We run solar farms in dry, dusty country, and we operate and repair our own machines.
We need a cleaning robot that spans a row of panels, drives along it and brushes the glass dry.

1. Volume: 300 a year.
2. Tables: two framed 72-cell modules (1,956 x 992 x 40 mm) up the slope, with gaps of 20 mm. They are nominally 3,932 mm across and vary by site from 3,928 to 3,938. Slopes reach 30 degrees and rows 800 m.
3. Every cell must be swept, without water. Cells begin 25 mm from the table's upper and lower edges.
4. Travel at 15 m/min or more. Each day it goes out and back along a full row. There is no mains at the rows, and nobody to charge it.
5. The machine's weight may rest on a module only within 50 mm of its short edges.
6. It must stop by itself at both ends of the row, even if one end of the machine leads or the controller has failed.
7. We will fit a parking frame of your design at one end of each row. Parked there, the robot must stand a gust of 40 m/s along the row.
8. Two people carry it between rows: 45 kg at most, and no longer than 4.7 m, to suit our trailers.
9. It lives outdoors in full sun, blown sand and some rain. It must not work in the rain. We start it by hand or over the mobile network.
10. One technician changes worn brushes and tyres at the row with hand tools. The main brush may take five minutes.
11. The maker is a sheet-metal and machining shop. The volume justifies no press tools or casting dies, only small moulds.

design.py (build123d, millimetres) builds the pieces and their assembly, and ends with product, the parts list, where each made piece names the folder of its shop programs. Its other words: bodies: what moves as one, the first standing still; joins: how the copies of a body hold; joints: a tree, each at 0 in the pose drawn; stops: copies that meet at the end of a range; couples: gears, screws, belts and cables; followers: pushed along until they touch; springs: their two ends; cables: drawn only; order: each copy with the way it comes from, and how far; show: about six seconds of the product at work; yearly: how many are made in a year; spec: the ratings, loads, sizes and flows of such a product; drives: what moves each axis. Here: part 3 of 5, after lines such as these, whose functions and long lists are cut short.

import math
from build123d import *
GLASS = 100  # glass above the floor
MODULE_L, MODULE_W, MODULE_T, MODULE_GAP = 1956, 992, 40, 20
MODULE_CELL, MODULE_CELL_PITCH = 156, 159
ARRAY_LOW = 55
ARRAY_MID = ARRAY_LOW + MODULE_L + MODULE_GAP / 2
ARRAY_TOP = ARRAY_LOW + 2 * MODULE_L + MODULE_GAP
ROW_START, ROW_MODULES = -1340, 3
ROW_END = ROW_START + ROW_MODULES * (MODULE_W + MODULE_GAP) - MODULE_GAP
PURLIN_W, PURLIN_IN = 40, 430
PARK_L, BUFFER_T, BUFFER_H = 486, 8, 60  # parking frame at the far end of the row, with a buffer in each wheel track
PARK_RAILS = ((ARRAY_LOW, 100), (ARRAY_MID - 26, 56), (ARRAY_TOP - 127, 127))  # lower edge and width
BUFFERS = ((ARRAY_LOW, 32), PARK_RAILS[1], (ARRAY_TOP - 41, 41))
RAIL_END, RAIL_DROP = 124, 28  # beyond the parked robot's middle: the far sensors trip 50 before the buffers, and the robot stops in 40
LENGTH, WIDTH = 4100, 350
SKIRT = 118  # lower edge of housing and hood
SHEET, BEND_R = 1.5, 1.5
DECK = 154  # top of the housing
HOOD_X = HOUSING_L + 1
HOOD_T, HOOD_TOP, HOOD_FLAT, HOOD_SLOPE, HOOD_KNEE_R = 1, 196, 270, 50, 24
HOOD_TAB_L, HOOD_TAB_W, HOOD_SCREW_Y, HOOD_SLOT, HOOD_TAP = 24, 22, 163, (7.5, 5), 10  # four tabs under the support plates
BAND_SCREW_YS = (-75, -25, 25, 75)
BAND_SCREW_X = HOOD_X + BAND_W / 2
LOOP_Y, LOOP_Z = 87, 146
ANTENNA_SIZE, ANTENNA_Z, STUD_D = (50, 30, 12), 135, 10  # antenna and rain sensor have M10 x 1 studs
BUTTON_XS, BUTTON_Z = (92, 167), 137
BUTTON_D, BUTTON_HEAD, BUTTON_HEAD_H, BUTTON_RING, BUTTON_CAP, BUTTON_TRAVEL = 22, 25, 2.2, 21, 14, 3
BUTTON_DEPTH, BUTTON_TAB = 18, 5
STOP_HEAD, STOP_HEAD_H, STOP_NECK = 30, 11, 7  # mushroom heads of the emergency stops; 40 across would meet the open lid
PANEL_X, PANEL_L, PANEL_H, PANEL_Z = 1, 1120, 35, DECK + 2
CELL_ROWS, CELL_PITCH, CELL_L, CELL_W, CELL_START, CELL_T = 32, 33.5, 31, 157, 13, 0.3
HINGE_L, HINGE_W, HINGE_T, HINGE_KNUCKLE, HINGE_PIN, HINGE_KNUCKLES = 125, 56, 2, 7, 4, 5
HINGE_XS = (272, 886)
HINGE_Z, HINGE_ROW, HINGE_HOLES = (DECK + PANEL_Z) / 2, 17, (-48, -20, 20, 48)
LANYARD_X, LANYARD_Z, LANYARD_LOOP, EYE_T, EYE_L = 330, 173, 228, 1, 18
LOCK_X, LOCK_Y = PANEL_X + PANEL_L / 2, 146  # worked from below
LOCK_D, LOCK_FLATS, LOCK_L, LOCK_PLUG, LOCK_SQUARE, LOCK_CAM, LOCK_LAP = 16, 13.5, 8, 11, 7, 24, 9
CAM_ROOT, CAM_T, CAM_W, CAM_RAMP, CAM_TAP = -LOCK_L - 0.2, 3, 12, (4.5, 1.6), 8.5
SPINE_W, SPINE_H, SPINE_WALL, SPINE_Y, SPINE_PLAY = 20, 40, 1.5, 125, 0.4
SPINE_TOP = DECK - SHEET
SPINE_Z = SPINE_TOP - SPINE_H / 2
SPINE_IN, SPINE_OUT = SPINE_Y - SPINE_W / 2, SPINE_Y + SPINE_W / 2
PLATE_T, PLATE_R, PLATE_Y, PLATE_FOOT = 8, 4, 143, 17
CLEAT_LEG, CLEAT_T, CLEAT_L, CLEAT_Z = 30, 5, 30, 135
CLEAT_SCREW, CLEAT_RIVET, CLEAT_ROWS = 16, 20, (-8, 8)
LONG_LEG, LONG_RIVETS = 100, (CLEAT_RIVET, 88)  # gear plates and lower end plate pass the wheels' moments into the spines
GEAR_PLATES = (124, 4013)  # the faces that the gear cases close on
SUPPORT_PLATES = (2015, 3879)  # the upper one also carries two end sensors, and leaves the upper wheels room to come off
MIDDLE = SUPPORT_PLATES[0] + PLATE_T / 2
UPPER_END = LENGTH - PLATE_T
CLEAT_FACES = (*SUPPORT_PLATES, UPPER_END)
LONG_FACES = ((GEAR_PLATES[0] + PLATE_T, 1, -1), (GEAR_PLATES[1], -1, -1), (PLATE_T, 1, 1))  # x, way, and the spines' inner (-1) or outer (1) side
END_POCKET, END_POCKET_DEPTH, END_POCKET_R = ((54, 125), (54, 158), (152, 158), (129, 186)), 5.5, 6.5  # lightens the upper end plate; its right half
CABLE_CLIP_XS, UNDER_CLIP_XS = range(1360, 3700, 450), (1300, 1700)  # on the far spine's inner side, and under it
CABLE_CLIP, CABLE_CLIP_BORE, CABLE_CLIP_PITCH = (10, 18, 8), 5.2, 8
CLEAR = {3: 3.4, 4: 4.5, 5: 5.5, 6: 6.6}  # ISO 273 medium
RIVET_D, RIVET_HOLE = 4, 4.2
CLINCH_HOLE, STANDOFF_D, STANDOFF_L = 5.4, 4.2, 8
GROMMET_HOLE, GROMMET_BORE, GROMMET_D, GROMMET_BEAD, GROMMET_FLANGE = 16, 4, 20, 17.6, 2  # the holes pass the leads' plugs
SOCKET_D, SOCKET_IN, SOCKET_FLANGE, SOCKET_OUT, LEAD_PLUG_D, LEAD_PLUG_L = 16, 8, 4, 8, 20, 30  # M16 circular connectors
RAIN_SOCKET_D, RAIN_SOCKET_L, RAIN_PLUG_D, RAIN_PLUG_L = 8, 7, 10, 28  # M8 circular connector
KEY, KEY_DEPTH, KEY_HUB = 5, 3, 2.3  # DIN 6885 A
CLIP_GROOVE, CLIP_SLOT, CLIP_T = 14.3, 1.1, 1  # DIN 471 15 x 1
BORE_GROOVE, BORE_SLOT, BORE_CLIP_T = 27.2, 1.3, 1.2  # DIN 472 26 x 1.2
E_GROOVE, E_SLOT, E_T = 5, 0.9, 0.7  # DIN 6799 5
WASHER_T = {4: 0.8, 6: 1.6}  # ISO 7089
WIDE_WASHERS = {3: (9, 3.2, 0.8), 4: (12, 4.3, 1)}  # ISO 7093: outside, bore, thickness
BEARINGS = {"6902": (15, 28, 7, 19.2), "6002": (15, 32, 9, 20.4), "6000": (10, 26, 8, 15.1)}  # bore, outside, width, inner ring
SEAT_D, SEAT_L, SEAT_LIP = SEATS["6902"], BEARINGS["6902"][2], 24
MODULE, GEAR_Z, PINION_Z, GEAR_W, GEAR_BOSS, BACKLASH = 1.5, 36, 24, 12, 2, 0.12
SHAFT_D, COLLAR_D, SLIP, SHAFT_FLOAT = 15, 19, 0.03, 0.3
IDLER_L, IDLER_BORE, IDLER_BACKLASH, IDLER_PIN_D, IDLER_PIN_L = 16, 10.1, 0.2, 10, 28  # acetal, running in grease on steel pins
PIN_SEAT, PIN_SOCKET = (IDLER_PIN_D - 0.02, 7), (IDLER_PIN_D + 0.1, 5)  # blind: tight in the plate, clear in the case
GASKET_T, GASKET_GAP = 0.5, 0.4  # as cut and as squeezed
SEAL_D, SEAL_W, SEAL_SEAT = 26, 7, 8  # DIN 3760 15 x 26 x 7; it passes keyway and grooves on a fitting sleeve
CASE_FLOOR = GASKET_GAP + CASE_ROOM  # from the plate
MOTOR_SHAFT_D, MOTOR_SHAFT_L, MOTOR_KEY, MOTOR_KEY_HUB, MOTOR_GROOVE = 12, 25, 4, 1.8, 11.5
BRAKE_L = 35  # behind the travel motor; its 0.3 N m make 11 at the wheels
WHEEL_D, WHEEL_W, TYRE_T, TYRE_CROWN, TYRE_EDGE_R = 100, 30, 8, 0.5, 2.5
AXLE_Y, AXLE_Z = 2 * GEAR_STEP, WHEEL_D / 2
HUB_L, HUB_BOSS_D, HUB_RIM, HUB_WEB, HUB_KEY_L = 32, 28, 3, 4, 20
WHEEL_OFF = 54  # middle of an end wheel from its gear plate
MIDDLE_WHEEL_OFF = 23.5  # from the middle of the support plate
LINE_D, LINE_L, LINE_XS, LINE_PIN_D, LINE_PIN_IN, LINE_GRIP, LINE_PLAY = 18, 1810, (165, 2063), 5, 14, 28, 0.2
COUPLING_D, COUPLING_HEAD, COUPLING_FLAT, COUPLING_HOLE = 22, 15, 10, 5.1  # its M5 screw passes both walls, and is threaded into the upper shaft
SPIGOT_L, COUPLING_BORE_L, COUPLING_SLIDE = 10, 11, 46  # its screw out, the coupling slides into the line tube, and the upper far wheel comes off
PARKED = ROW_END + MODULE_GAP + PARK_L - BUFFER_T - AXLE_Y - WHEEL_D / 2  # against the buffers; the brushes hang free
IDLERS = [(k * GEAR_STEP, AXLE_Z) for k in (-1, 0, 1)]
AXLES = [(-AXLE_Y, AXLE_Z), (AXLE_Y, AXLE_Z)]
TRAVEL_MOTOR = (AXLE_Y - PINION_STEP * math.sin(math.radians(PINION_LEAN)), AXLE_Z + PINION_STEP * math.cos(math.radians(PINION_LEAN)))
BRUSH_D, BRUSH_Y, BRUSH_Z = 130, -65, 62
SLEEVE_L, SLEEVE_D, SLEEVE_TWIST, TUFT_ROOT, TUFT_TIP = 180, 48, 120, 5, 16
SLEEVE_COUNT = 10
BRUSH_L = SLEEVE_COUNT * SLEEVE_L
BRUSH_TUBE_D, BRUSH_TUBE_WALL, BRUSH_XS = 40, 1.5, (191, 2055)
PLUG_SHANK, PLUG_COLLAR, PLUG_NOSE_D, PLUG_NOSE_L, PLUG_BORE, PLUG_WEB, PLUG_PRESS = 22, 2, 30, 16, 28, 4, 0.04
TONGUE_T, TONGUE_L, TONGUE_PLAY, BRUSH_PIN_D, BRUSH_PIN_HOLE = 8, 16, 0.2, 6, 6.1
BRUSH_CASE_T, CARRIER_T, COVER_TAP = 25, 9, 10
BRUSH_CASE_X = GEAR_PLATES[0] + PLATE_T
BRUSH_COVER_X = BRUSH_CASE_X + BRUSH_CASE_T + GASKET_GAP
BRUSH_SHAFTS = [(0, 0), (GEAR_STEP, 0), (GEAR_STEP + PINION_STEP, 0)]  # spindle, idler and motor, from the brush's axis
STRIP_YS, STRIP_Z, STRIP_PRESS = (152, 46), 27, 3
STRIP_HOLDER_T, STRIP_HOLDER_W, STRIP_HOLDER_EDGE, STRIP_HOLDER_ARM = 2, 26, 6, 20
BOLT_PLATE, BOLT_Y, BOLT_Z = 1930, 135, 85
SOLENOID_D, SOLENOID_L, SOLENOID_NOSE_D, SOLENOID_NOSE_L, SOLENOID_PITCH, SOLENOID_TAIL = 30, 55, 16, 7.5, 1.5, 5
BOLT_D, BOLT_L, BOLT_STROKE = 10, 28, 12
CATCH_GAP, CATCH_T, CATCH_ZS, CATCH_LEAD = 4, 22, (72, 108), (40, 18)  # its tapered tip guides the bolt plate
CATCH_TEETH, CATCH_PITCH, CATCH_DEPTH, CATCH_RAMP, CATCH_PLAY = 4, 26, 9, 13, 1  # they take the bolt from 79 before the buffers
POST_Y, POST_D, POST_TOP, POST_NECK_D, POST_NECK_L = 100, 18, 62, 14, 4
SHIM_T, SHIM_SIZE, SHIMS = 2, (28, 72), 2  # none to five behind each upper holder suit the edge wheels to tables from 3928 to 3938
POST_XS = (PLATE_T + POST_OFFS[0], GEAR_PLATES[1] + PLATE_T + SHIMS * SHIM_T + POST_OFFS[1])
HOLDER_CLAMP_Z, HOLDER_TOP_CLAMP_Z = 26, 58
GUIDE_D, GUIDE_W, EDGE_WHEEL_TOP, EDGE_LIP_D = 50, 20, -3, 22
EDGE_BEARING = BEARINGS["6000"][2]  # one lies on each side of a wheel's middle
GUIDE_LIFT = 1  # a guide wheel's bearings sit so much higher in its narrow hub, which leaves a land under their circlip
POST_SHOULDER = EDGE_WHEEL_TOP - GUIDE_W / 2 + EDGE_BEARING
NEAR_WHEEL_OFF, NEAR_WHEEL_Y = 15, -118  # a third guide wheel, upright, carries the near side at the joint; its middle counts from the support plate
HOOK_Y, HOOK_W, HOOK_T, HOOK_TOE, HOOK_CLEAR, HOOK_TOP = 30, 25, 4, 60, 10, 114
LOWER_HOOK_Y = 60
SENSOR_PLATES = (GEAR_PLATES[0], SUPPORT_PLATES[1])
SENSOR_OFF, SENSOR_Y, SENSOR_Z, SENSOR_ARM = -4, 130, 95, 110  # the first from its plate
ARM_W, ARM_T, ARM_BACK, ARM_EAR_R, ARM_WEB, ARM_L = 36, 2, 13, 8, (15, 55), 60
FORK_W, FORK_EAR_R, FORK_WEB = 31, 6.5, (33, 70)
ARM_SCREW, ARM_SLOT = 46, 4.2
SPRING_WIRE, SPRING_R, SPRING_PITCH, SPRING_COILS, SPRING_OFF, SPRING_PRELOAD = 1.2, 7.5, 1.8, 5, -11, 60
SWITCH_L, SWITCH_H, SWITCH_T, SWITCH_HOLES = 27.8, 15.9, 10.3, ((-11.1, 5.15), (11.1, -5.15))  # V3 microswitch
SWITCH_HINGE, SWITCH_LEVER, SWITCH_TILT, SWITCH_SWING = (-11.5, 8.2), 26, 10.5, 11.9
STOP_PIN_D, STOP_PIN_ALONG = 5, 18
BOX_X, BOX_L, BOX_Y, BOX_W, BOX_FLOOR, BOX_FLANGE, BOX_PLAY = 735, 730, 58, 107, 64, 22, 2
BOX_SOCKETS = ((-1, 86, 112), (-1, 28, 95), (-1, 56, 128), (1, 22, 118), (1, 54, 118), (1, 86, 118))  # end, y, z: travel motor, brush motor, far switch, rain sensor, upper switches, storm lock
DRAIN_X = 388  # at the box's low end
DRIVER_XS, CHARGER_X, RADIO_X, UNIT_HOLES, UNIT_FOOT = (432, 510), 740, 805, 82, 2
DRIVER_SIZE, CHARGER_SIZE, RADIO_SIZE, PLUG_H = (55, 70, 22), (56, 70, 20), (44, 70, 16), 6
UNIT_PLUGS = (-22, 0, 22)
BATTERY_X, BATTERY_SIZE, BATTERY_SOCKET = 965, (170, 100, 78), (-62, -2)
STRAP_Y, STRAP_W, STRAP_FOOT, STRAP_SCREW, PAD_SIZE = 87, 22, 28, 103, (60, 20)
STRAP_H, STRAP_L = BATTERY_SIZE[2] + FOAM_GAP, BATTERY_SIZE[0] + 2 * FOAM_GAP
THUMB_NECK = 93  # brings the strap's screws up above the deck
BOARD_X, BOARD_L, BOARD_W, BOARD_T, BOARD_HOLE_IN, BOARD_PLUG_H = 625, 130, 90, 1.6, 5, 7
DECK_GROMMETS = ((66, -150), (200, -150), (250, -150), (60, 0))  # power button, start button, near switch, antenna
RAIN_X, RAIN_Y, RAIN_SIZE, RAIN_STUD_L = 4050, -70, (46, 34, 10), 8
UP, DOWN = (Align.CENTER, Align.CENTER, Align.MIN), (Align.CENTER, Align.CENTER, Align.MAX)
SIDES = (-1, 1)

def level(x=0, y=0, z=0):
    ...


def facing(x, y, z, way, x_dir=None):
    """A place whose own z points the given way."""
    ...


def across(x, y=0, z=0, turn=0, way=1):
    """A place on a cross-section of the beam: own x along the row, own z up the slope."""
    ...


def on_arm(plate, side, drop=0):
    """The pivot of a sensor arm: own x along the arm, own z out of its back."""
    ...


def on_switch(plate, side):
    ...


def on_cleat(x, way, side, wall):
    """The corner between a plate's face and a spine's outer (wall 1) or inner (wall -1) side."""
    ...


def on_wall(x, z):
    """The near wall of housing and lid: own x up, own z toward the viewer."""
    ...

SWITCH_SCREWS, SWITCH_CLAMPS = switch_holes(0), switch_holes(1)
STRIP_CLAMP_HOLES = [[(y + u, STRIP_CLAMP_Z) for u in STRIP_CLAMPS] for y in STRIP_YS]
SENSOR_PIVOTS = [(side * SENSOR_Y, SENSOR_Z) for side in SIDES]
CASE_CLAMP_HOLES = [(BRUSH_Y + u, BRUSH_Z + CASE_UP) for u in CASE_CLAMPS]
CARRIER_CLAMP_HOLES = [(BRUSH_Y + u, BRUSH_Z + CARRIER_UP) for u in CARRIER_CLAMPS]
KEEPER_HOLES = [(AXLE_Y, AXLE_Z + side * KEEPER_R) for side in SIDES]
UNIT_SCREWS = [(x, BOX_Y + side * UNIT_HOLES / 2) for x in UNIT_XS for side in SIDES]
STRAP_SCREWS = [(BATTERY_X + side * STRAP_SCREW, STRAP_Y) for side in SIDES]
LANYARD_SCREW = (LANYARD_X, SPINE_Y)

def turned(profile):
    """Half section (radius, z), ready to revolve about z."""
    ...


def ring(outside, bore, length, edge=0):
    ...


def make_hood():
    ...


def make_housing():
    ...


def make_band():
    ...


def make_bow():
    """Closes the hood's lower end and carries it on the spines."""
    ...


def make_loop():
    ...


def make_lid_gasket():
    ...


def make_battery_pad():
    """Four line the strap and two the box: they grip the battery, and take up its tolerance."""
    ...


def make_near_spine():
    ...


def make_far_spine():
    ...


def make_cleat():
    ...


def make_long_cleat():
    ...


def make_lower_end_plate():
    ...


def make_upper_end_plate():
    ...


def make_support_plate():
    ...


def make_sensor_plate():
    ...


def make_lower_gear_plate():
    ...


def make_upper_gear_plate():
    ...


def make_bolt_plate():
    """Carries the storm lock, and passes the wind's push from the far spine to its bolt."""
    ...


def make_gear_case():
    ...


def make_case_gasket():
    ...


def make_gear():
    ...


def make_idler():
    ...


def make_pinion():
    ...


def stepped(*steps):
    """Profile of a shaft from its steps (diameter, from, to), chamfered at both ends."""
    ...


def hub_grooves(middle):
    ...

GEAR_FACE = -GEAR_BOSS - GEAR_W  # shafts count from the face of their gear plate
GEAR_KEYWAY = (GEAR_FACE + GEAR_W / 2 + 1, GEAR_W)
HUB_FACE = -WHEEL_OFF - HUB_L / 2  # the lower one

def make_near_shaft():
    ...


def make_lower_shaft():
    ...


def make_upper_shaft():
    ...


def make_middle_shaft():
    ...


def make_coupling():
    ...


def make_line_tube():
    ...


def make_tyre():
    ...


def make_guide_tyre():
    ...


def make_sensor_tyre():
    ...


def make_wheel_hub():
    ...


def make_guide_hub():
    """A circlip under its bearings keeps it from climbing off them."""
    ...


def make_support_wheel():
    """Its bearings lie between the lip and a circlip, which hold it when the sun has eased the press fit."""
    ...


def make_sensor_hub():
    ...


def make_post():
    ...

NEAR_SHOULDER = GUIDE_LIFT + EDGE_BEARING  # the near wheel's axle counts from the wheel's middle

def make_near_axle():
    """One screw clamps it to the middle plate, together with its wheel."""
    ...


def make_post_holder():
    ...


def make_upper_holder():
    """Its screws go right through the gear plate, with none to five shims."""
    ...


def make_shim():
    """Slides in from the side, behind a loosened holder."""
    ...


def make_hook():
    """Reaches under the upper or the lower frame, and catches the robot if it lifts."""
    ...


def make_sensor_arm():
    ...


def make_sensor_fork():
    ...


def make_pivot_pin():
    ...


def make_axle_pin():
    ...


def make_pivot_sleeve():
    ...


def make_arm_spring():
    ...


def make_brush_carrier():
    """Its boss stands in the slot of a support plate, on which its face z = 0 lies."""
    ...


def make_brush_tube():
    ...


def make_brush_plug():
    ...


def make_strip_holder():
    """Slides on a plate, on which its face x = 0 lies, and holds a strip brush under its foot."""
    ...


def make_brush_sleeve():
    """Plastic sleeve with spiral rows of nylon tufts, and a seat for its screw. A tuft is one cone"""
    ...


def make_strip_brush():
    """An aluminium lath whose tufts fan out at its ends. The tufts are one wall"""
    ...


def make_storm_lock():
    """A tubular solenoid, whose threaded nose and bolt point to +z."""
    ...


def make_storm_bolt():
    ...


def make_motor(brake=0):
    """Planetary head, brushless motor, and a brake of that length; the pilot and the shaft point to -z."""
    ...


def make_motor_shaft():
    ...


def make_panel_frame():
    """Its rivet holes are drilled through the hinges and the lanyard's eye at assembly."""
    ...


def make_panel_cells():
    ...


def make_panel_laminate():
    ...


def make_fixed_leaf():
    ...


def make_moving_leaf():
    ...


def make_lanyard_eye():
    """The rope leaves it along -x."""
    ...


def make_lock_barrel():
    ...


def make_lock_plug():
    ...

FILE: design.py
def make_lock_cam():
    root, tip, crank = CAM_ROOT, SPINE_TOP - PANEL_Z - SHEET - 0.1, 10
    with BuildPart() as cam:
        with BuildSketch(Plane.XZ):
            Polygon((-6, root), (-6, root - CAM_T), (crank + CAM_T, root - CAM_T), (crank + CAM_T, tip - CAM_T), (LOCK_CAM, tip - CAM_T), (LOCK_CAM, tip), (crank, tip), (crank, root), align=None)
        extrude(amount=CAM_W / 2, both=True)
        with BuildSketch(Plane.YZ.offset(crank + CAM_T)):  # ramps that draw the lid in
            Polygon((CAM_W / 2, tip), (CAM_W / 2 - CAM_RAMP[0], tip), (CAM_W / 2, tip - CAM_RAMP[1]), align=None)
            mirror(about=Plane.YZ)
        extrude(amount=LOCK_CAM, dir=(1, 0, 0), mode=Mode.SUBTRACT)
        with BuildSketch(Plane.XZ):
            Polygon((LOCK_CAM, tip), (LOCK_CAM - CAM_RAMP[0], tip), (LOCK_CAM, tip - CAM_RAMP[1]), align=None)
        extrude(amount=CAM_W, both=True, mode=Mode.SUBTRACT)
        Box(LOCK_SQUARE + 0.1, LOCK_SQUARE + 0.1, 4 * LOCK_L, mode=Mode.SUBTRACT)
    return cam.part


def make_button():
    with BuildPart() as body:
        Cylinder(BUTTON_HEAD / 2, BUTTON_HEAD_H, align=UP)
        chamfer(body.edges().sort_by(Axis.Z)[-1], 0.8)
        Cylinder(BUTTON_D / 2, BUTTON_DEPTH - 6, align=DOWN)
        Cylinder(BUTTON_D / 2 - 1, BUTTON_DEPTH, align=DOWN)
        with Locations((0, 0, -BUTTON_DEPTH)), GridLocations(5.5, 0, 3, 1):
            Box(0.5, 2.8, BUTTON_TAB, align=DOWN)
        with Locations((0, 0, BUTTON_HEAD_H)):
            Cylinder(BUTTON_RING / 2, 1, align=DOWN, mode=Mode.SUBTRACT)
            Cylinder(BUTTON_CAP / 2 + 0.05, 2.5 + BUTTON_TRAVEL, align=DOWN, mode=Mode.SUBTRACT)
    return body.part


def make_button_ring():
    return ring(BUTTON_RING, BUTTON_CAP + 0.1, 1)


def make_button_cap():
    with BuildPart() as cap:
        Cylinder(BUTTON_CAP / 2, 2.8, align=UP)
        fillet(cap.edges().sort_by(Axis.Z)[-1], 0.4)
    return cap.part


def make_stop_cap():
    """A mushroom head, on a stem that fits the button's body."""
    with BuildPart() as head:
        Cylinder(BUTTON_CAP / 2, STOP_NECK, align=UP)
        with Locations((0, 0, STOP_NECK)):
            Cylinder(STOP_HEAD / 2, STOP_HEAD_H, align=UP)
        fillet(head.edges().sort_by(Axis.Z)[-1], 3)
    return head.part


def make_switch():
    with BuildPart() as body:
        Box(SWITCH_L, SWITCH_H, SWITCH_T)
        fillet(body.edges().filter_by(Axis.Z), 1)
        with Locations(*[(*SWITCH_HINGE, side * (SWITCH_T / 2 - 1.2)) for side in SIDES]):
            Box(3, 1.9, 2.4)
        with Locations(SWITCH_HINGE):
            Cylinder(0.75, SWITCH_T - 2, mode=Mode.SUBTRACT)
        with Locations(*SWITCH_HOLES):
            Hole(3.1 / 2)
        with Locations((-9, -SWITCH_H / 2 - 4)):
            Box(0.5, 8, 4.8)  # common
        with Locations((SWITCH_L / 2 + 4, 4.5), (SWITCH_L / 2 + 4, -1.5)):
            Box(8, 0.5, 4.8)  # normally closed, normally open
    return body.part


def make_switch_lever():
    with BuildPart() as lever:
        with Locations(Location(SWITCH_HINGE, SWITCH_TILT)):
            Cylinder(0.7, SWITCH_T - 2.2)
            with Locations((SWITCH_LEVER / 2, 0.65)):
                Box(SWITCH_LEVER, 0.5, 4.4)
    return lever.part


def flanged_unit(size, plugs):
    """A potted electronic unit on two feet, with its keyed sockets on top."""
    with BuildPart() as unit:
        Box(*size, align=UP)
        fillet(unit.edges().filter_by(Axis.Z), 3)
        Box(20, UNIT_HOLES + 12, UNIT_FOOT, align=UP)
        with GridLocations(0, UNIT_HOLES, 1, 2):
            Hole(CLEAR[4] / 2)
        with Locations(*[(0, v, size[2]) for v in plugs]):
            Box(10, 16, PLUG_H, align=UP)
    return unit.part


def make_motor_driver():
    return flanged_unit(DRIVER_SIZE, UNIT_PLUGS)


def make_solar_controller():
    return flanged_unit(CHARGER_SIZE, UNIT_PLUGS[::2])


def make_radio():
    with BuildPart() as radio:
        add(flanged_unit(RADIO_SIZE, UNIT_PLUGS[::2]))
        with Locations((RADIO_SIZE[0] / 2, 0, RADIO_SIZE[2] / 2)):
            Box(3, 18, 3)  # SIM tray, behind the battery
    return radio.part


def make_battery():
    top = BATTERY_SIZE[2]
    with BuildPart() as battery:
        Box(*BATTERY_SIZE, align=UP)
        fillet(battery.edges(), 4)
        with BuildSketch(Plane.XZ.offset(26)):  # handle
            with Locations((0, top)):
                RectangleRounded(110, 50, 12)
                RectangleRounded(94, 38, 6, mode=Mode.SUBTRACT)
        extrude(amount=7, both=True)
        with Locations((*BATTERY_SOCKET, top)):
            Box(10, 18, PLUG_H, align=UP)
        with Locations((10, 0, top)):
            Box(36, 16, 1, mode=Mode.SUBTRACT)  # charge display
        with Locations((55, 0, top)):
            Cylinder(7, 3, align=UP)  # switch
    return battery.part


def make_antenna():
    with BuildPart() as antenna:
        Box(*ANTENNA_SIZE, align=UP)
        fillet(antenna.edges().filter_by(Axis.Z), 4)
        fillet(antenna.edges().group_by(Axis.Z)[-1], 2)
        Cylinder(STUD_D / 2, PLATE_T + 7, align=DOWN)
    return antenna.part


def make_rain_sensor():
    with BuildPart() as sensor:
        Box(*RAIN_SIZE, align=UP)
        fillet(sensor.edges().filter_by(Axis.Z), 4)
        Cylinder(STUD_D / 2, RAIN_STUD_L, align=DOWN)
        Cylinder(RAIN_SOCKET_D / 2, RAIN_STUD_L + RAIN_SOCKET_L, align=DOWN)
        with Locations((0, 0, RAIN_SIZE[2])), GridLocations(4, 0, 9, 1):
            Box(1, 26, 0.6, mode=Mode.SUBTRACT)  # sensing comb
    return sensor.part


def module_middles():
    return [(ARRAY_MID + side * (MODULE_L + MODULE_GAP) / 2, ROW_START + MODULE_W / 2 + k * (MODULE_W + MODULE_GAP)) for side in SIDES for k in range(ROW_MODULES)]


def storm_catch():
    """The parking frame's ratchet, on its post. Its pockets are tall enough for the hooks' lift, and open below for worn tyres and for sand."""
    face, (low, high), end = BOLT_PLATE + PLATE_T + CATCH_GAP, CATCH_ZS, ROW_END + MODULE_GAP + PARK_L
    flanks = [PARKED + BOLT_Y - BOLT_D / 2 - CATCH_PLAY - k * CATCH_PITCH for k in range(CATCH_TEETH)]
    nose, pocket = flanks[-1] - CATCH_GAP, CATCH_PITCH - CATCH_PLAY
    with BuildPart() as catch:
        with BuildSketch(Plane.XY.offset(low)):
            Polygon((face, end), (face, nose), (face + CATCH_LEAD[1], nose - CATCH_LEAD[0]), (face + CATCH_T, nose - CATCH_LEAD[0]), (face + CATCH_T, end), align=None)
        extrude(amount=high - low, dir=(0, 0, 1))
        with Locations((face, end, -RAIL_DROP)):
            Box(CATCH_T, PURLIN_W, low + RAIL_DROP, align=(Align.MIN, Align.MAX, Align.MIN))
        with BuildSketch(Plane.XY.offset(low)):
            with Locations(*[(face, y) for y in flanks]):
                Polygon((0, 0), (CATCH_DEPTH, 0), (CATCH_DEPTH, pocket - CATCH_RAMP), (0, pocket), align=None)
        extrude(amount=BOLT_Z + BOLT_D / 2 + HOOK_CLEAR + CATCH_PLAY - low, mode=Mode.SUBTRACT)
    return catch.part


def make_array():
    """Framed modules on their purlins, and the parking frame."""
    park = ROW_END + MODULE_GAP
    with BuildPart() as array:
        with Locations(*module_middles()):
            Box(MODULE_L, MODULE_W, MODULE_T, align=DOWN)
        with Locations(*[(x, y, -6) for x, y in module_middles()]):
            Box(MODULE_L - 60, MODULE_W - 60, MODULE_T, align=DOWN, mode=Mode.SUBTRACT)
        with Locations(*module_middles()):
            Box(12 * MODULE_CELL_PITCH, 6 * MODULE_CELL_PITCH, CELL_T, align=DOWN, mode=Mode.SUBTRACT)
        with Locations(*[(x + side * (MODULE_L / 2 - PURLIN_IN), ROW_START, -MODULE_T) for x, _ in module_middles()[::ROW_MODULES] for side in SIDES]):
            Box(PURLIN_W, park + PARK_L - ROW_START, GLASS - MODULE_T, align=(Align.CENTER, Align.MIN, Align.MAX))
        for x, width in PARK_RAILS:
            with Locations((x, park)):
                Box(width, PARK_L, MODULE_T, align=(Align.MIN, Align.MIN, Align.MAX))
        with Locations((ARRAY_MID, PARKED + RAIL_END)):
            Box(2 * ARRAY_TOP, PARK_L, RAIL_DROP, align=(Align.CENTER, Align.MIN, Align.MAX), mode=Mode.SUBTRACT)
        with Locations((PARK_RAILS[2][0], PARKED + STRIP_YS[1])):  # under the upper strip brush
            Box(PARK_RAILS[2][1], MODULE_GAP, RAIL_DROP, align=(Align.MIN, Align.CENTER, Align.MAX), mode=Mode.SUBTRACT)
        for x, width in BUFFERS:
            with Locations((x, park + PARK_L, -RAIL_DROP)):
                Box(width, BUFFER_T, RAIL_DROP + BUFFER_H, align=(Align.MIN, Align.MAX, Align.MIN))
        with Locations((ARRAY_MID, park + PURLIN_W / 2, -MODULE_T / 2)):
            Box(ARRAY_TOP - ARRAY_LOW, PURLIN_W, MODULE_T / 2, align=DOWN)
        with Locations((ARRAY_MID, park + PARK_L - PURLIN_W / 2, -RAIL_DROP)):
            Box(ARRAY_TOP - ARRAY_LOW, PURLIN_W, GLASS - RAIL_DROP, align=DOWN)
        add(storm_catch())
    return array.part


def make_array_cells():
    with BuildPart() as cells:
        with Locations(*module_middles()), GridLocations(MODULE_CELL_PITCH, MODULE_CELL_PITCH, 12, 6):
            Box(MODULE_CELL, MODULE_CELL, CELL_T, align=DOWN)
    return cells.part


# ---------------------------------------------------------------- standard parts

HEADS = {  # diameter, height and key of the head
    "ISO4762": {3: (5.5, 3, 2.5), 4: (7, 4, 3), 5: (8.5, 5, 4), 6: (10, 6, 5)},
    "ISO7380": {3: (5.7, 1.65, 2), 4: (7.6, 2.2, 2.5), 6: (10.5, 3.3, 4)},
    "ISO10642": {5: (11.2, 3.1, 3), 6: (13.44, 3.72, 4)},
    "TAPPING": {4.2: (8, 3.5, 2.5)},
}

def make_screw(standard, d, length):
    head, high, key = HEADS[standard][d]
    r, top = head / 2, 0 if standard == "ISO10642" else high
    tip = [(0, -length), (0.39 * d, -length), (d / 2, 0.11 * d - length)]
    with BuildPart() as screw:
        if standard == "ISO10642":
            revolve(turned([*tip, (d / 2, -high), (r, 0), (0, 0)]), Axis.Z)
        else:
            revolve(turned([*tip, (d / 2, 0), (r, 0), (r, high), (0, high)]), Axis.Z)
            fillet(screw.edges().group_by(Axis.Z)[-1], (0.1 if standard == "ISO4762" else 0.8) * min(high, 0.55 * r))
        with BuildSketch(Plane.XY.offset(top)):
            RegularPolygon(key / 2, 6, major_radius=False)
        extrude(amount=-0.55 * high, mode=Mode.SUBTRACT)
    return screw.part


def make_hexagon_bolt(d, length, flats, high):
    with BuildPart() as bolt:
        with BuildSketch():
            RegularPolygon(flats / 2, 6, major_radius=False)
        extrude(amount=high)
        Cylinder(d / 2, length, align=DOWN)
        chamfer(bolt.edges().sort_by(Axis.Z)[0], 0.1 * d)
    return bolt.part


def make_set_screw(d, length):
    with BuildPart() as screw:
        Cylinder(d / 2, length, align=DOWN)
        chamfer(screw.edges().sort_by(Axis.Z)[0], 0.1 * d)
        with BuildSketch():
            RegularPolygon(d / 4, 6, major_radius=False)
        extrude(amount=-2, mode=Mode.SUBTRACT)
    return screw.part


def make_thumb_screw(d, length):
    with BuildPart() as screw:
        revolve(turned([(0, -length), (d / 2, -length), (d / 2, 0), (d, 0), (d, THUMB_NECK), (2 * d, THUMB_NECK), (2 * d, THUMB_NECK + 9), (0, THUMB_NECK + 9)]), Axis.Z)
    return screw.part


def make_nut(d, flats, high):
    with BuildPart() as nut:
        with BuildSketch():
            RegularPolygon(flats / 2, 6, major_radius=False)
            Circle(d / 2, mode=Mode.SUBTRACT)
        extrude(amount=high)
    return nut.part


def make_nylon_nut(d, flats, hexagon, high):
    with BuildPart() as nut:
        add(make_nut(d, flats, hexagon))
        revolve(turned([(d / 2, hexagon), (flats / 2 - 0.2, hexagon), (0.4 * flats, high), (d / 2, high)]), Axis.Z)
    return nut.part


def make_clinch_nut():
    with BuildPart() as nut:
        revolve(turned([(2, -0.9), (CLINCH_HOLE / 2, -0.9), (CLINCH_HOLE / 2, 0), (3.95, 0), (3.95, 2), (2, 2)]), Axis.Z)
    return nut.part


def make_dowel(d, length):
    with BuildPart() as dowel:
        Cylinder(d / 2, length, align=UP)
        chamfer(dowel.edges().filter_by(GeomType.CIRCLE), 0.1 * d)
    return dowel.part


def make_rivet(grip):
    r = RIVET_D / 2
    with BuildPart() as rivet:
        revolve(turned([(1.2, 1.7), (2.9, 1.35), (4.2, 0.6), (4.2, 0), (r, 0), (r, -grip), (2.9, -grip - 0.4), (2.9, -grip - 2), (2.2, -grip - 4), (0, -grip - 4), (0, 0.5), (1.2, 0.5)]), Axis.Z)
    return rivet.part


def make_key(length):
    with BuildPart() as key:
        with BuildSketch(Plane.YZ.offset(SHAFT_D / 2 - KEY_DEPTH)):
            SlotOverall(length, KEY, rotation=90)
        extrude(amount=KEY)
    return key.part


def make_circlip(groove, band, lug):
    r = groove / 2
    with BuildPart() as clip:
        with BuildSketch():
            with Locations((0, 0.2 * band)):
                Circle(r + 0.8 * band)
            with Locations((0, -0.6 * r)):
                Rectangle(10, r + lug, align=(Align.CENTER, Align.MAX))
            Circle(r + lug, mode=Mode.INTERSECT)
            Circle(r, mode=Mode.SUBTRACT)
            Rectangle(3.3, 2 * groove, align=(Align.CENTER, Align.MAX), mode=Mode.SUBTRACT)
        extrude(amount=CLIP_T)
    return clip.part


def make_bore_circlip(band, lug, gap):
    r = BORE_GROOVE / 2
    with BuildPart() as clip:
        with BuildSketch():
            Circle(r)
            with Locations((0, -0.2 * band)):
                Circle(r - 0.8 * band, mode=Mode.SUBTRACT)
            with Locations((0, lug - r)):
                Rectangle(gap + 8, lug, align=(Align.CENTER, Align.MAX))
            Circle(r, mode=Mode.INTERSECT)
            Rectangle(gap, 2 * r, align=(Align.CENTER, Align.MAX), mode=Mode.SUBTRACT)
        extrude(amount=BORE_CLIP_T)
    return clip.part


def make_e_clip():
    with BuildPart() as clip:
        with BuildSketch():
            Circle(11 / 2)
            Circle(E_GROOVE / 2, mode=Mode.SUBTRACT)
            Rectangle(11, 4.1, align=(Align.MIN, Align.CENTER), mode=Mode.SUBTRACT)
        extrude(amount=E_T)
    return clip.part


def make_spring_pin():
    with BuildPart() as pin:
        add(ring(LINE_PIN_D, LINE_PIN_D - 2, LINE_D, 0.5))
        Box(0.6, LINE_PIN_D, 2 * LINE_D, align=(Align.CENTER, Align.MAX, Align.CENTER), mode=Mode.SUBTRACT)
    return pin.part


def make_detent_pin():
    with BuildPart() as pin:
        revolve(turned(stepped((BRUSH_PIN_D, -PLUG_NOSE_D - 7, 0), (9, 0, 2), (6, 2, 6), (12, 6, 9))), Axis.Z)
        with Locations((BRUSH_PIN_D / 2 - 0.7, 0, -PLUG_NOSE_D - 1.25)):
            Sphere(1.25)
    return pin.part


def make_inner_ring(name):
    bore, _, width, inner = BEARINGS[name]
    return ring(inner, bore, width)


def make_outer_ring(name):
    _, outside, width, inner = BEARINGS[name]
    return ring(outside, inner + 0.1, width, 0.3)


def make_shaft_seal():
    r, out = SHAFT_D / 2, SEAL_D / 2
    with BuildPart() as seal:
        revolve(turned([(out - 0.4, 0), (out, 0.7), (out, SEAL_W), (out - 1.5, SEAL_W), (out - 1.5, 2), (r + 2.1, 2), (r + 2.3, 6.6), (r + 1.6, 6.6), (r, 5), (r + 1.4, 2), (r + 1.5, 0)]), Axis.Z)
    return seal.part


def make_grommet():
    with BuildPart() as grommet:
        Cylinder(GROMMET_D / 2, GROMMET_FLANGE, align=UP)
        with Locations((0, 0, -SHEET)):
            Cylinder(GROMMET_BEAD / 2, GROMMET_FLANGE, align=DOWN)
        fillet(grommet.edges(), 0.3 * GROMMET_FLANGE)
        Cylinder(GROMMET_HOLE / 2, SHEET, align=DOWN)
        Hole(GROMMET_BORE / 2)
        fillet([edge for edge in grommet.edges().filter_by(GeomType.CIRCLE) if math.isclose(edge.radius, GROMMET_BORE / 2)], 0.2 * GROMMET_FLANGE)
        Box(0.1, GROMMET_D, GROMMET_D, align=(Align.CENTER, Align.MIN, Align.CENTER), mode=Mode.SUBTRACT)  # its slit
    return grommet.part


def bulkhead(nose):
    """A fitting with a hexagon flange, whose thread goes through the box's wall."""
    with BuildPart() as body:
        with BuildSketch():
            RegularPolygon(19 / 2, 6, major_radius=False)
        extrude(amount=SOCKET_FLANGE)
        Cylinder(SOCKET_D / 2, SOCKET_IN, align=DOWN)
        Cylinder(SOCKET_D / 2, SOCKET_FLANGE + nose, align=UP)
    return body.part


def make_box_socket():
    """Its contacts and keyway are left out"""
    return bulkhead(SOCKET_OUT)


def make_drain():
    """Its filter is left out"""
    with BuildPart() as drain:
        add(bulkhead(0))
        Hole(SOCKET_D / 4)
        with Locations((0, 0, -SHEET)):
            Box(3, SOCKET_D, SOCKET_IN, align=DOWN, mode=Mode.SUBTRACT)  # lets the floor run dry
    return drain.part


def make_lead_plug(d, length, socket_d, socket_l):
    """Moulded on its lead, with a coupling nut."""
    with BuildPart() as plug:
        revolve(turned([(socket_d / 2, 0), (d / 2, 0), (d / 2, 0.45 * length), (0.4 * d, 0.5 * length), (0.3 * d, length), (0, length), (0, socket_l), (socket_d / 2, socket_l)]), Axis.Z)
    return plug.part


def make_cable_clip():
    """Two leads snap into it, and its slit arrowhead into the spine's wall."""
    r, wall = RIVET_HOLE / 2 - 0.05, -SPINE_WALL - 0.1
    with BuildPart() as clip:
        revolve(turned([(0, 0), (r, 0), (r, wall), (r + 0.4, wall), (r - 0.5, -6), (0, -6)]), Axis.Z)
        Box(1.6, 2 * RIVET_HOLE, 6, align=DOWN, mode=Mode.SUBTRACT)
        Box(*CABLE_CLIP, align=UP)
        with Locations(*[(0, side * CABLE_CLIP_PITCH / 2, CABLE_CLIP[2] / 2) for side in SIDES]):
            Cylinder(CABLE_CLIP_BORE / 2, CABLE_CLIP[0], rotation=(0, 90, 0), mode=Mode.SUBTRACT)
            Box(CABLE_CLIP[0], 3, CABLE_CLIP[2], align=UP, mode=Mode.SUBTRACT)
    return clip.part


# ---------------------------------------------------------------- where the copies sit

X, Y, Z = Vector(1, 0, 0), Vector(0, 1, 0), Vector(0, 0, 1)
IDLER_PHASES, TRAVEL_PINION_PHASE = (5, 0, 5), 295  # tooth in gap
BRUSH_TRAIN = [(BRUSH_COVER_X, BRUSH_Y + u, BRUSH_Z + v) for u, v in BRUSH_SHAFTS]
WHEEL_SHAFTS = [(x, y, z) for x in GEAR_PLATES for y, z in AXLES]  # lower near, lower far, upper near, upper far
GEARS = [across(*at) for at in (*WHEEL_SHAFTS, BRUSH_TRAIN[0])]
IDLER_SEATS = [across(x, *at, turn) for x in GEAR_PLATES for at, turn in zip(IDLERS, IDLER_PHASES)] + [across(*BRUSH_TRAIN[1], IDLER_PHASES[0])]
PINIONS = [across(GEAR_PLATES[0], *TRAVEL_MOTOR, TRAVEL_PINION_PHASE), across(*BRUSH_TRAIN[2])]
WHEELS = [across(x - WHEEL_OFF, y, z) for x, y, z in WHEEL_SHAFTS] + [across(MIDDLE + side * MIDDLE_WHEEL_OFF, *AXLES[1]) for side in SIDES]
CARRIERS = [across(x + PLATE_T, BRUSH_Y, BRUSH_Z) for x in SUPPORT_PLATES]
THIN_BEARINGS = [
    *GEARS,
    GEARS[4] * Pos(Z=-CASE_FLOOR - SEAT_L),
    across(SUPPORT_PLATES[0] + PLATE_T - SEAT_L, *AXLES[1]),
    *[place * Pos(Z=CARRIER_T - k * SEAT_L) for place in CARRIERS for k in (2, 1)],
]
CASE_BEARINGS = [place * Pos(Z=-CASE_FLOOR - BEARINGS["6002"][2]) for place in GEARS[:4]]
COUPLED = 4  # the wheel that the coupling holds on, in place of a lower circlip
HUB_CLIPS = [(n, z) for n in range(1, len(WHEELS) + 1) for z in hub_grooves(0)[n == COUPLED:]]
CIRCLIPS = [
    *[WHEELS[n - 1] * Pos(Z=z) for n, z in HUB_CLIPS],
    *[place * Pos(Z=CARRIER_T - 2 * SEAT_L - CLIP_SLOT) for place in CARRIERS],
    across(SUPPORT_PLATES[0] + PLATE_T, *AXLES[1]),
]
KEEPERS = [across(SUPPORT_PLATES[0] + PLATE_T, *at) for at in KEEPER_HOLES]
COUPLING_MOUTH = GEARS[COUPLED - 1] * Pos(Z=HUB_FACE)
HOLDERS = [level(x, side * POST_Y) for x in POST_XS for side in SIDES]
POSTS = [place * Pos(Z=GUIDE_LIFT) for place in HOLDERS[:2]] + [place * Pos(Z=(GUIDE_W - WHEEL_W) / 2) for place in HOLDERS[2:]]
EDGE_BEARINGS = [place * Pos(Z=POST_SHOULDER - k * EDGE_BEARING) for place in POSTS for k in (1, 2)]
POST_ENDS = [place * Rot(180, 0, 0) for place in EDGE_BEARINGS[1::2]]
GUIDE_WHEELS, SUPPORT_WHEELS = [place * Pos(Z=-GUIDE_LIFT) for place in EDGE_BEARINGS[:4:2]], EDGE_BEARINGS[4::2]
NEAR_WHEEL = across(SUPPORT_PLATES[0] + PLATE_T + NEAR_WHEEL_OFF, NEAR_WHEEL_Y, GUIDE_D / 2, way=-1)
NEAR_BEARINGS = [NEAR_WHEEL * Pos(Z=NEAR_SHOULDER - k * EDGE_BEARING) for k in (1, 2)]
NEAR_END = NEAR_BEARINGS[1] * Rot(180, 0, 0)
POST_CLAMPS = [place * Pos(Z=HOLDER_CLAMP_Z) * turn * Pos(Z=POST_D / 2 - SLIP) for turn in (Rot(90, 0, 0), Rot(0, -90, 0)) for place in HOLDERS]
TOP_CLAMPS = [place * Pos(POST_D / 2 - SLIP, 0, HOLDER_TOP_CLAMP_Z) * Rot(0, 90, 0) for place in HOLDERS[:2]]
BRUSH_CLAMPS = [across(BRUSH_CASE_X + CARRIER_T, *at) for at in CASE_CLAMP_HOLES] + [across(x + PLATE_T + CARRIER_T, *at) for x in SUPPORT_PLATES for at in CARRIER_CLAMP_HOLES]
PLUGS = [across(x + BRUSH_L * (way > 0), BRUSH_Y, BRUSH_Z, way=way) for x in BRUSH_XS for way in SIDES]
SLEEVES = [across(x + k * SLEEVE_L, BRUSH_Y, BRUSH_Z) for x in BRUSH_XS for k in range(SLEEVE_COUNT)]
STRIPS = [level(x + PLATE_T, y) for x, y in zip(SENSOR_PLATES, STRIP_YS)]
STRIP_WASHERS = [across(x + PLATE_T + STRIP_HOLDER_T, *at) for x, holes in zip(SENSOR_PLATES, STRIP_CLAMP_HOLES) for at in holes]
STORM_LOCK = across(BOLT_PLATE, BOLT_Y, BOLT_Z)
HOOKS = [*[level(GEAR_PLATES[1] + PLATE_T, side * HOOK_Y) for side in SIDES], level(PLATE_T + HOOK_T, LOWER_HOOK_Y) * Rot(0, 0, 180)]
HOOD_SCREWS = [facing(x + PLATE_T / 2, side * HOOD_SCREW_Y, SKIRT, -Z) for x in SUPPORT_PLATES for side in SIDES]
CLEATS = [on_cleat(x, -1, side, 1) for x in CLEAT_FACES for side in SIDES] + [on_cleat(BOLT_PLATE, -1, 1, 1)]
LONG_CLEATS = [on_cleat(x, way, side, wall) for x, way, wall in LONG_FACES for side in SIDES]
CLEAT_SCREWS = CLEATS + [place * Pos(Z=z) for place in LONG_CLEATS for z in CLEAT_ROWS]
CLEAT_RIVETS = [place * Pos(x, CLEAT_T, z) for places, xs in ((CLEATS, [CLEAT_RIVET]), (LONG_CLEATS, LONG_RIVETS)) for place in places for x in xs for z in CLEAT_ROWS]
SENSORS = [(x, side) for x in SENSOR_PLATES for side in SIDES]
ARMS = [on_arm(x, side) for x, side in SENSORS]
SENSOR_WHEELS = [place * Pos(SENSOR_ARM) for place in ARMS]
PIVOT_HEADS = [across(x + SENSOR_OFF + ARM_W / 2, *at) for x in SENSOR_PLATES for at in SENSOR_PIVOTS]
AXLE_HEADS = [place * Rot(90 * side, 0, 0) * Pos(Z=FORK_W / 2) for place, (_, side) in zip(SENSOR_WHEELS, SENSORS)]
REACH_CLAMPS = [place * Pos(ARM_SCREW, 0, ARM_BACK - 2 * ARM_T) * Rot(180, 0, 0) for place in ARMS]
SPRINGS = [facing(x + SPRING_OFF, side * SENSOR_Y, SENSOR_Z, -side * X, -side * Y) for x, side in SENSORS]
SWITCHES = [on_switch(x, side) for x, side in SENSORS]
SWITCH_WASHERS = [across(x, *at, way=-1) for x in SENSOR_PLATES for at in SWITCH_CLAMPS]
PANEL = level(PANEL_X + PANEL_L / 2, 0, PANEL_Z)
HINGES = [on_wall(x, HINGE_Z) for x in HINGE_XS]
BUTTONS = [on_wall(x, BUTTON_Z) for x in BUTTON_XS]
STOPS = [BUTTONS[0], across(LENGTH, 0, LOOP_Z)]  # the power buttons are emergency stops, wired in series
LOCK = facing(LOCK_X, LOCK_Y, SPINE_TOP, -Z, Y)
CAM_WASHER = LOCK * Pos(Z=CAM_ROOT - CAM_T) * Rot(180, 0, 0)
SOCKETS = [facing(BOX_X + end * BOX_L / 2, y, z, end * X, Y) for end, y, z in BOX_SOCKETS]
DRAIN = facing(DRAIN_X, BOX_Y, BOX_FLOOR, -Z, Y)
CABLE_CLIPS = [facing(x, SPINE_IN, CLEAT_Z, -Y, X) for x in CABLE_CLIP_XS] + [facing(x, SPINE_Y, SPINE_TOP - SPINE_H, -Z, X) for x in UNDER_CLIP_XS]
GROMMETS = [level(x, y, DECK) for x, y in DECK_GROMMETS]
TRAY = BOX_FLOOR + SHEET
PADS = [
    *[facing(BATTERY_X + side * BATTERY_SIZE[0] / 4, STRAP_Y, TRAY + STRAP_H, -Z, X) for side in SIDES],
    *[facing(BATTERY_X + side * STRAP_L / 2, STRAP_Y, TRAY + STRAP_H / 2, -side * X, Z) for side in SIDES],
    *[facing(BATTERY_X, BOX_Y + side * (BOX_W / 2 - SHEET), TRAY + BATTERY_SIZE[2] / 2, -side * Y, X) for side in SIDES],
]
BOARD = level(BOARD_X, BOX_Y, BOX_FLOOR + STANDOFF_L)
RAIN = level(RAIN_X, RAIN_Y, HOOD_TOP)
EYES = [level(*LANYARD_SCREW, DECK), facing(LANYARD_X, WIDTH / 2 - SHEET, LANYARD_Z, -Y, X)]
CLINCH_NUTS = [(x, y, BOX_FLOOR) for x, y in UNIT_SCREWS + STRAP_SCREWS] + [(BAND_SCREW_X, y, HOOD_TOP - HOOD_T - SHEET) for y in BAND_SCREW_YS]

if __name__ == "__main__":
    cleat, long_cleat, loop, holder, post, hook = make_cleat(), make_long_cleat(), make_loop(), make_post_holder(), make_post(), make_hook()
    upper_holder, shim, gear_case, case_gasket, carrier = make_upper_holder(), make_shim(), make_gear_case(), make_case_gasket(), make_brush_carrier()
    gear, idler, pinion, near_shaft, line_tube = make_gear(), make_idler(), make_pinion(), make_near_shaft(), make_line_tube()
    wheel_hub, guide_hub, support_wheel, sensor_hub = make_wheel_hub(), make_guide_hub(), make_support_wheel(), make_sensor_hub()
    large_tyre, guide_tyre, sensor_tyre = make_tyre(), make_guide_tyre(), make_sensor_tyre()
    arm, fork, pivot_sleeve, pivot_pin, axle_pin, arm_spring = make_sensor_arm(), make_sensor_fork(), make_pivot_sleeve(), make_pivot_pin(), make_axle_pin(), make_arm_spring()
    brush_tube, brush_plug, brush_sleeve, detent_pin = make_brush_tube(), make_brush_plug(), make_brush_sleeve(), make_detent_pin()
    strip_holder, strip_brush = make_strip_holder(), make_strip_brush()
    fixed_leaf, moving_leaf, switch, switch_lever, driver = make_fixed_leaf(), make_moving_leaf(), make_switch(), make_switch_lever(), make_motor_driver()
    box_socket, socket_nut, grommet, stud_nut, eye = make_box_socket(), make_nut(SOCKET_D, 22, 5), make_grommet(), make_nut(STUD_D, 14, 3), make_lanyard_eye()
    lead_plug, cable_clip, battery_pad = make_lead_plug(LEAD_PLUG_D, LEAD_PLUG_L, SOCKET_D, SOCKET_OUT), make_cable_clip(), make_battery_pad()
    inner = {name: make_inner_ring(name) for name in BEARINGS}
    outer = {name: make_outer_ring(name) for name in BEARINGS}
    seal, idler_pin, stop_pin = make_shaft_seal(), make_dowel(IDLER_PIN_D, IDLER_PIN_L), make_dowel(STOP_PIN_D, 16)
    gear_key, hub_key, spring_pin, e_clip = make_key(GEAR_W), make_key(HUB_KEY_L), make_spring_pin(), make_e_clip()
    circlip, motor_circlip, bore_circlip = make_circlip(CLIP_GROOVE, 2.2, 3.6), make_circlip(MOTOR_GROOVE, 1.8, 3.3), make_bore_circlip(2.8, 4.7, 5.3)
    washer, small_washer, clinch_nut, standoff = ring(12, 6.4, WASHER_T[6]), ring(9, 4.3, WASHER_T[4]), make_clinch_nut(), ring(STANDOFF_D, 3, STANDOFF_L)
    cap = {size: make_screw("ISO4762", *size) for size in ((4, 10), (4, 16), (4, 30), (5, 20), (6, 12), (6, 20), (6, 45))}
    dome = {size: make_screw("ISO7380", *size) for size in ((3, 6), (3, 16), (3, 25), (4, 6), (4, 8), (4, 10), (4, 12), (6, 12))}
    motor_screw, holder_screw = make_screw("ISO10642", 5, 16), make_screw("ISO10642", 6, 20)
    tapping_screw, thumb_screw = make_screw("TAPPING", 4.2, 9.5), make_thumb_screw(4, 6)
    clamp_bolt, top_bolt, set_screw = make_hexagon_bolt(6, 8, 10, 4), make_hexagon_bolt(6, 12, 10, 4), make_set_screw(6, 5)
    nylon_nut, switch_nut, wide_washer = make_nylon_nut(4, 7, 3.2, 5), make_nylon_nut(3, 5.5, 2.4, 4), ring(*WIDE_WASHERS[3])
    hinge_rivet, cleat_rivet, bow_rivet = make_rivet(SHEET + HINGE_T), make_rivet(CLEAT_T + SPINE_WALL), make_rivet(SHEET + SPINE_WALL)

    assembly = Compound(children=[
        level() * make_array(),  # Array-1
        level() * make_array_cells(),  # Array cells-1
        level(HOOD_X) * make_hood(),  # Hood-1
        level() * make_housing(),  # Housing-1
        level(HOOD_X) * make_band(),  # Band-1
        level(HOOD_X) * make_bow(),  # Bow-1
        *[level(x, side * LOOP_Y, LOOP_Z) * Rot(0, 0, turn) * loop for x, turn in ((0, 180), (LENGTH, 0)) for side in SIDES],  # Loop
        level(PANEL_X + PANEL_L / 2, 0, DECK) * make_lid_gasket(),  # Lid gasket-1
        PANEL * make_panel_frame(),  # Panel frame-1
        PANEL * make_panel_laminate(),  # Panel laminate-1
        PANEL * make_panel_cells(),  # Panel cells-1
        *[place * fixed_leaf for place in HINGES],  # Fixed leaf
        *[place * moving_leaf for place in HINGES],  # Moving leaf
        *[place * eye for place in EYES],  # Lanyard eye
        LOCK * make_lock_barrel(),  # Lock barrel-1
        LOCK * make_lock_plug(),  # Lock plug-1
        LOCK * make_lock_cam(),  # Lock cam-1
        CAM_WASHER * ring(*WIDE_WASHERS[4]),  # Cam washer-1
        CAM_WASHER * Pos(Z=WIDE_WASHERS[4][2]) * dome[4, 8],  # Cam screw-1
        LOCK * Pos(Z=-SHEET - 2.5) * make_nut(LOCK_D, 19, 2.5),  # Lock nut-1
        *[place * make_button() for place in STOPS],  # Power button
        *[place * Pos(Z=BUTTON_HEAD_H - 1) * make_button_ring() for place in STOPS],  # Red ring
        *[place * Pos(Z=BUTTON_HEAD_H - 2.5) * make_stop_cap() for place in STOPS],  # Power cap
        BUTTONS[1] * make_button(),  # Start button-1
        BUTTONS[1] * Pos(Z=BUTTON_HEAD_H - 1) * make_button_ring(),  # Green ring-1
        BUTTONS[1] * Pos(Z=BUTTON_HEAD_H - 2.5) * make_button_cap(),  # Start cap-1
        *[place * Pos(Z=-SHEET - 3) * Rot(0, 0, 30) * make_nut(BUTTON_D, 25, 3) for place in (*BUTTONS, STOPS[1] * Pos(Z=SHEET + END_POCKET_DEPTH - PLATE_T))],  # Button nut
        level(0, -SPINE_Y, SPINE_Z) * make_near_spine(),  # Near spine-1
        level(0, SPINE_Y, SPINE_Z) * make_far_spine(),  # Far spine-1
        *[place * cleat for place in CLEATS],  # Cleat
        *[place * long_cleat for place in LONG_CLEATS],  # Long cleat
        across(0) * make_lower_end_plate(),  # Lower end plate-1
        across(UPPER_END) * make_upper_end_plate(),  # Upper end plate-1
        across(SUPPORT_PLATES[0]) * make_support_plate(),  # Support plate-1
        across(SUPPORT_PLATES[1]) * make_sensor_plate(),  # Sensor plate-1
        across(GEAR_PLATES[0]) * make_lower_gear_plate(),  # Lower gear plate-1
        across(GEAR_PLATES[1]) * make_upper_gear_plate(),  # Upper gear plate-1
        across(BOLT_PLATE) * make_bolt_plate(),  # Bolt plate-1
        STORM_LOCK * make_storm_lock(),  # Storm lock-1
        STORM_LOCK * Pos(Z=SOLENOID_NOSE_L) * make_storm_bolt(),  # Storm bolt-1
        *[across(x - GASKET_GAP) * gear_case for x in GEAR_PLATES],  # Gear case
        *[across(x - GASKET_T) * case_gasket for x in GEAR_PLATES],  # Case gasket
        *[place * Pos(Z=-GEAR_BOSS) * gear for place in GEARS],  # Gear
        *[place * Pos(Z=-CASE_FLOOR / 2) * idler for place in IDLER_SEATS],  # Idler
        *[place * Pos(Z=-GEAR_BOSS) * pinion for place in PINIONS],  # Pinion
        *[place * Pos(Z=PIN_SEAT[1] - IDLER_PIN_L) * idler_pin for place in IDLER_SEATS],  # Idler pin
        *[place * Pos(Z=GEAR_KEYWAY[0]) * gear_key for place in GEARS],  # Gear key
        *[place * near_shaft for place in GEARS[:4:2]],  # Near shaft
        GEARS[1] * make_lower_shaft(),  # Lower shaft-1
        GEARS[3] * make_upper_shaft(),  # Upper shaft-1
        across(MIDDLE, *AXLES[1]) * make_middle_shaft(),  # Middle shaft-1
        COUPLING_MOUTH * make_coupling(),  # Coupling-1
        COUPLING_MOUTH * Pos(COUPLING_FLAT, 0, -SPIGOT_L / 2) * Rot(0, 90, 0) * cap[5, 20],  # Coupling screw-1
        *[across(x, *AXLES[1]) * line_tube for x in LINE_XS],  # Line tube
        *[facing(x + along, AXLE_Y - LINE_D / 2, AXLE_Z, Y, X) * spring_pin for x in LINE_XS for along in (LINE_PIN_IN, LINE_L - LINE_PIN_IN)],  # Spring pin
        *[place * inner["6002"] for place in CASE_BEARINGS],  # Inner ring 6002
        *[place * outer["6002"] for place in CASE_BEARINGS],  # Outer ring 6002
        *[place * inner["6902"] for place in THIN_BEARINGS],  # Inner ring 6902
        *[place * outer["6902"] for place in THIN_BEARINGS],  # Outer ring 6902
        *[place * Pos(Z=-SEAL_SEAT) * seal for place in CASE_BEARINGS],  # Shaft seal
        PINIONS[0] * Rot(0, 0, -TRAVEL_PINION_PHASE) * Pos(Z=PLATE_T) * make_motor(BRAKE_L),  # Travel motor-1
        PINIONS[0] * Pos(Z=PLATE_T) * make_motor_shaft(),  # Travel motor shaft-1
        PINIONS[1] * Pos(Z=PLATE_T) * make_motor(),  # Brush motor-1
        PINIONS[1] * Pos(Z=PLATE_T) * make_motor_shaft(),  # Brush motor shaft-1
        *[place * Pos(Z=GEAR_FACE - CLIP_T) * motor_circlip for place in PINIONS],  # Pinion circlip
        *[place * wheel_hub for place in WHEELS],  # Wheel hub
        *[place * large_tyre for place in WHEELS],  # Tyre

        *[place * hub_key for place in WHEELS],  # Hub key
        *[place * Pos(Z=(CLIP_SLOT - CLIP_T) / 2) * circlip for place in CIRCLIPS],  # Circlip
        *[place * wide_washer for place in KEEPERS],  # Keeper washer
        *[place * Pos(Z=WIDE_WASHERS[3][2]) * dome[3, 6] for place in KEEPERS],  # Keeper screw
        *[place * holder for place in HOLDERS[:2]],  # Post holder
        *[place * upper_holder for place in HOLDERS[2:]],  # Upper holder
        *[place * post for place in POSTS],  # Post
        NEAR_WHEEL * make_near_axle(),  # Near axle-1
        *[place * guide_hub for place in (*GUIDE_WHEELS, NEAR_WHEEL)],  # Guide hub
        *[place * guide_tyre for place in (*GUIDE_WHEELS, NEAR_WHEEL)],  # Guide tyre
        *[place * support_wheel for place in SUPPORT_WHEELS],  # Support wheel
        *[place * Pos(Z=-EDGE_BEARING - BORE_CLIP_T) * bore_circlip for place in SUPPORT_WHEELS + EDGE_BEARINGS[:4:2] + NEAR_BEARINGS[:1]],  # Bore circlip
        *[across(GEAR_PLATES[1] + PLATE_T + k * SHIM_T, side * POST_Y) * shim for side in SIDES for k in range(SHIMS)],  # Shim
        *[place * inner["6000"] for place in EDGE_BEARINGS + NEAR_BEARINGS],  # Inner ring 6000
        *[place * outer["6000"] for place in EDGE_BEARINGS + NEAR_BEARINGS],  # Outer ring 6000
        *[place * hook for place in HOOKS],  # Hook
        *[place * arm for place in ARMS],  # Sensor arm
        *[place * fork for place in ARMS],  # Sensor fork
        *[place * Rot(90, 0, 0) * sensor_hub for place in SENSOR_WHEELS],  # Sensor hub
        *[place * Rot(90, 0, 0) * sensor_tyre for place in SENSOR_WHEELS],  # Sensor tyre
        *[across(x, *at) * pivot_sleeve for x in SENSOR_PLATES for at in SENSOR_PIVOTS],  # Pivot sleeve
        *[place * pivot_pin for place in PIVOT_HEADS],  # Pivot pin
        *[place * axle_pin for place in AXLE_HEADS],  # Axle pin
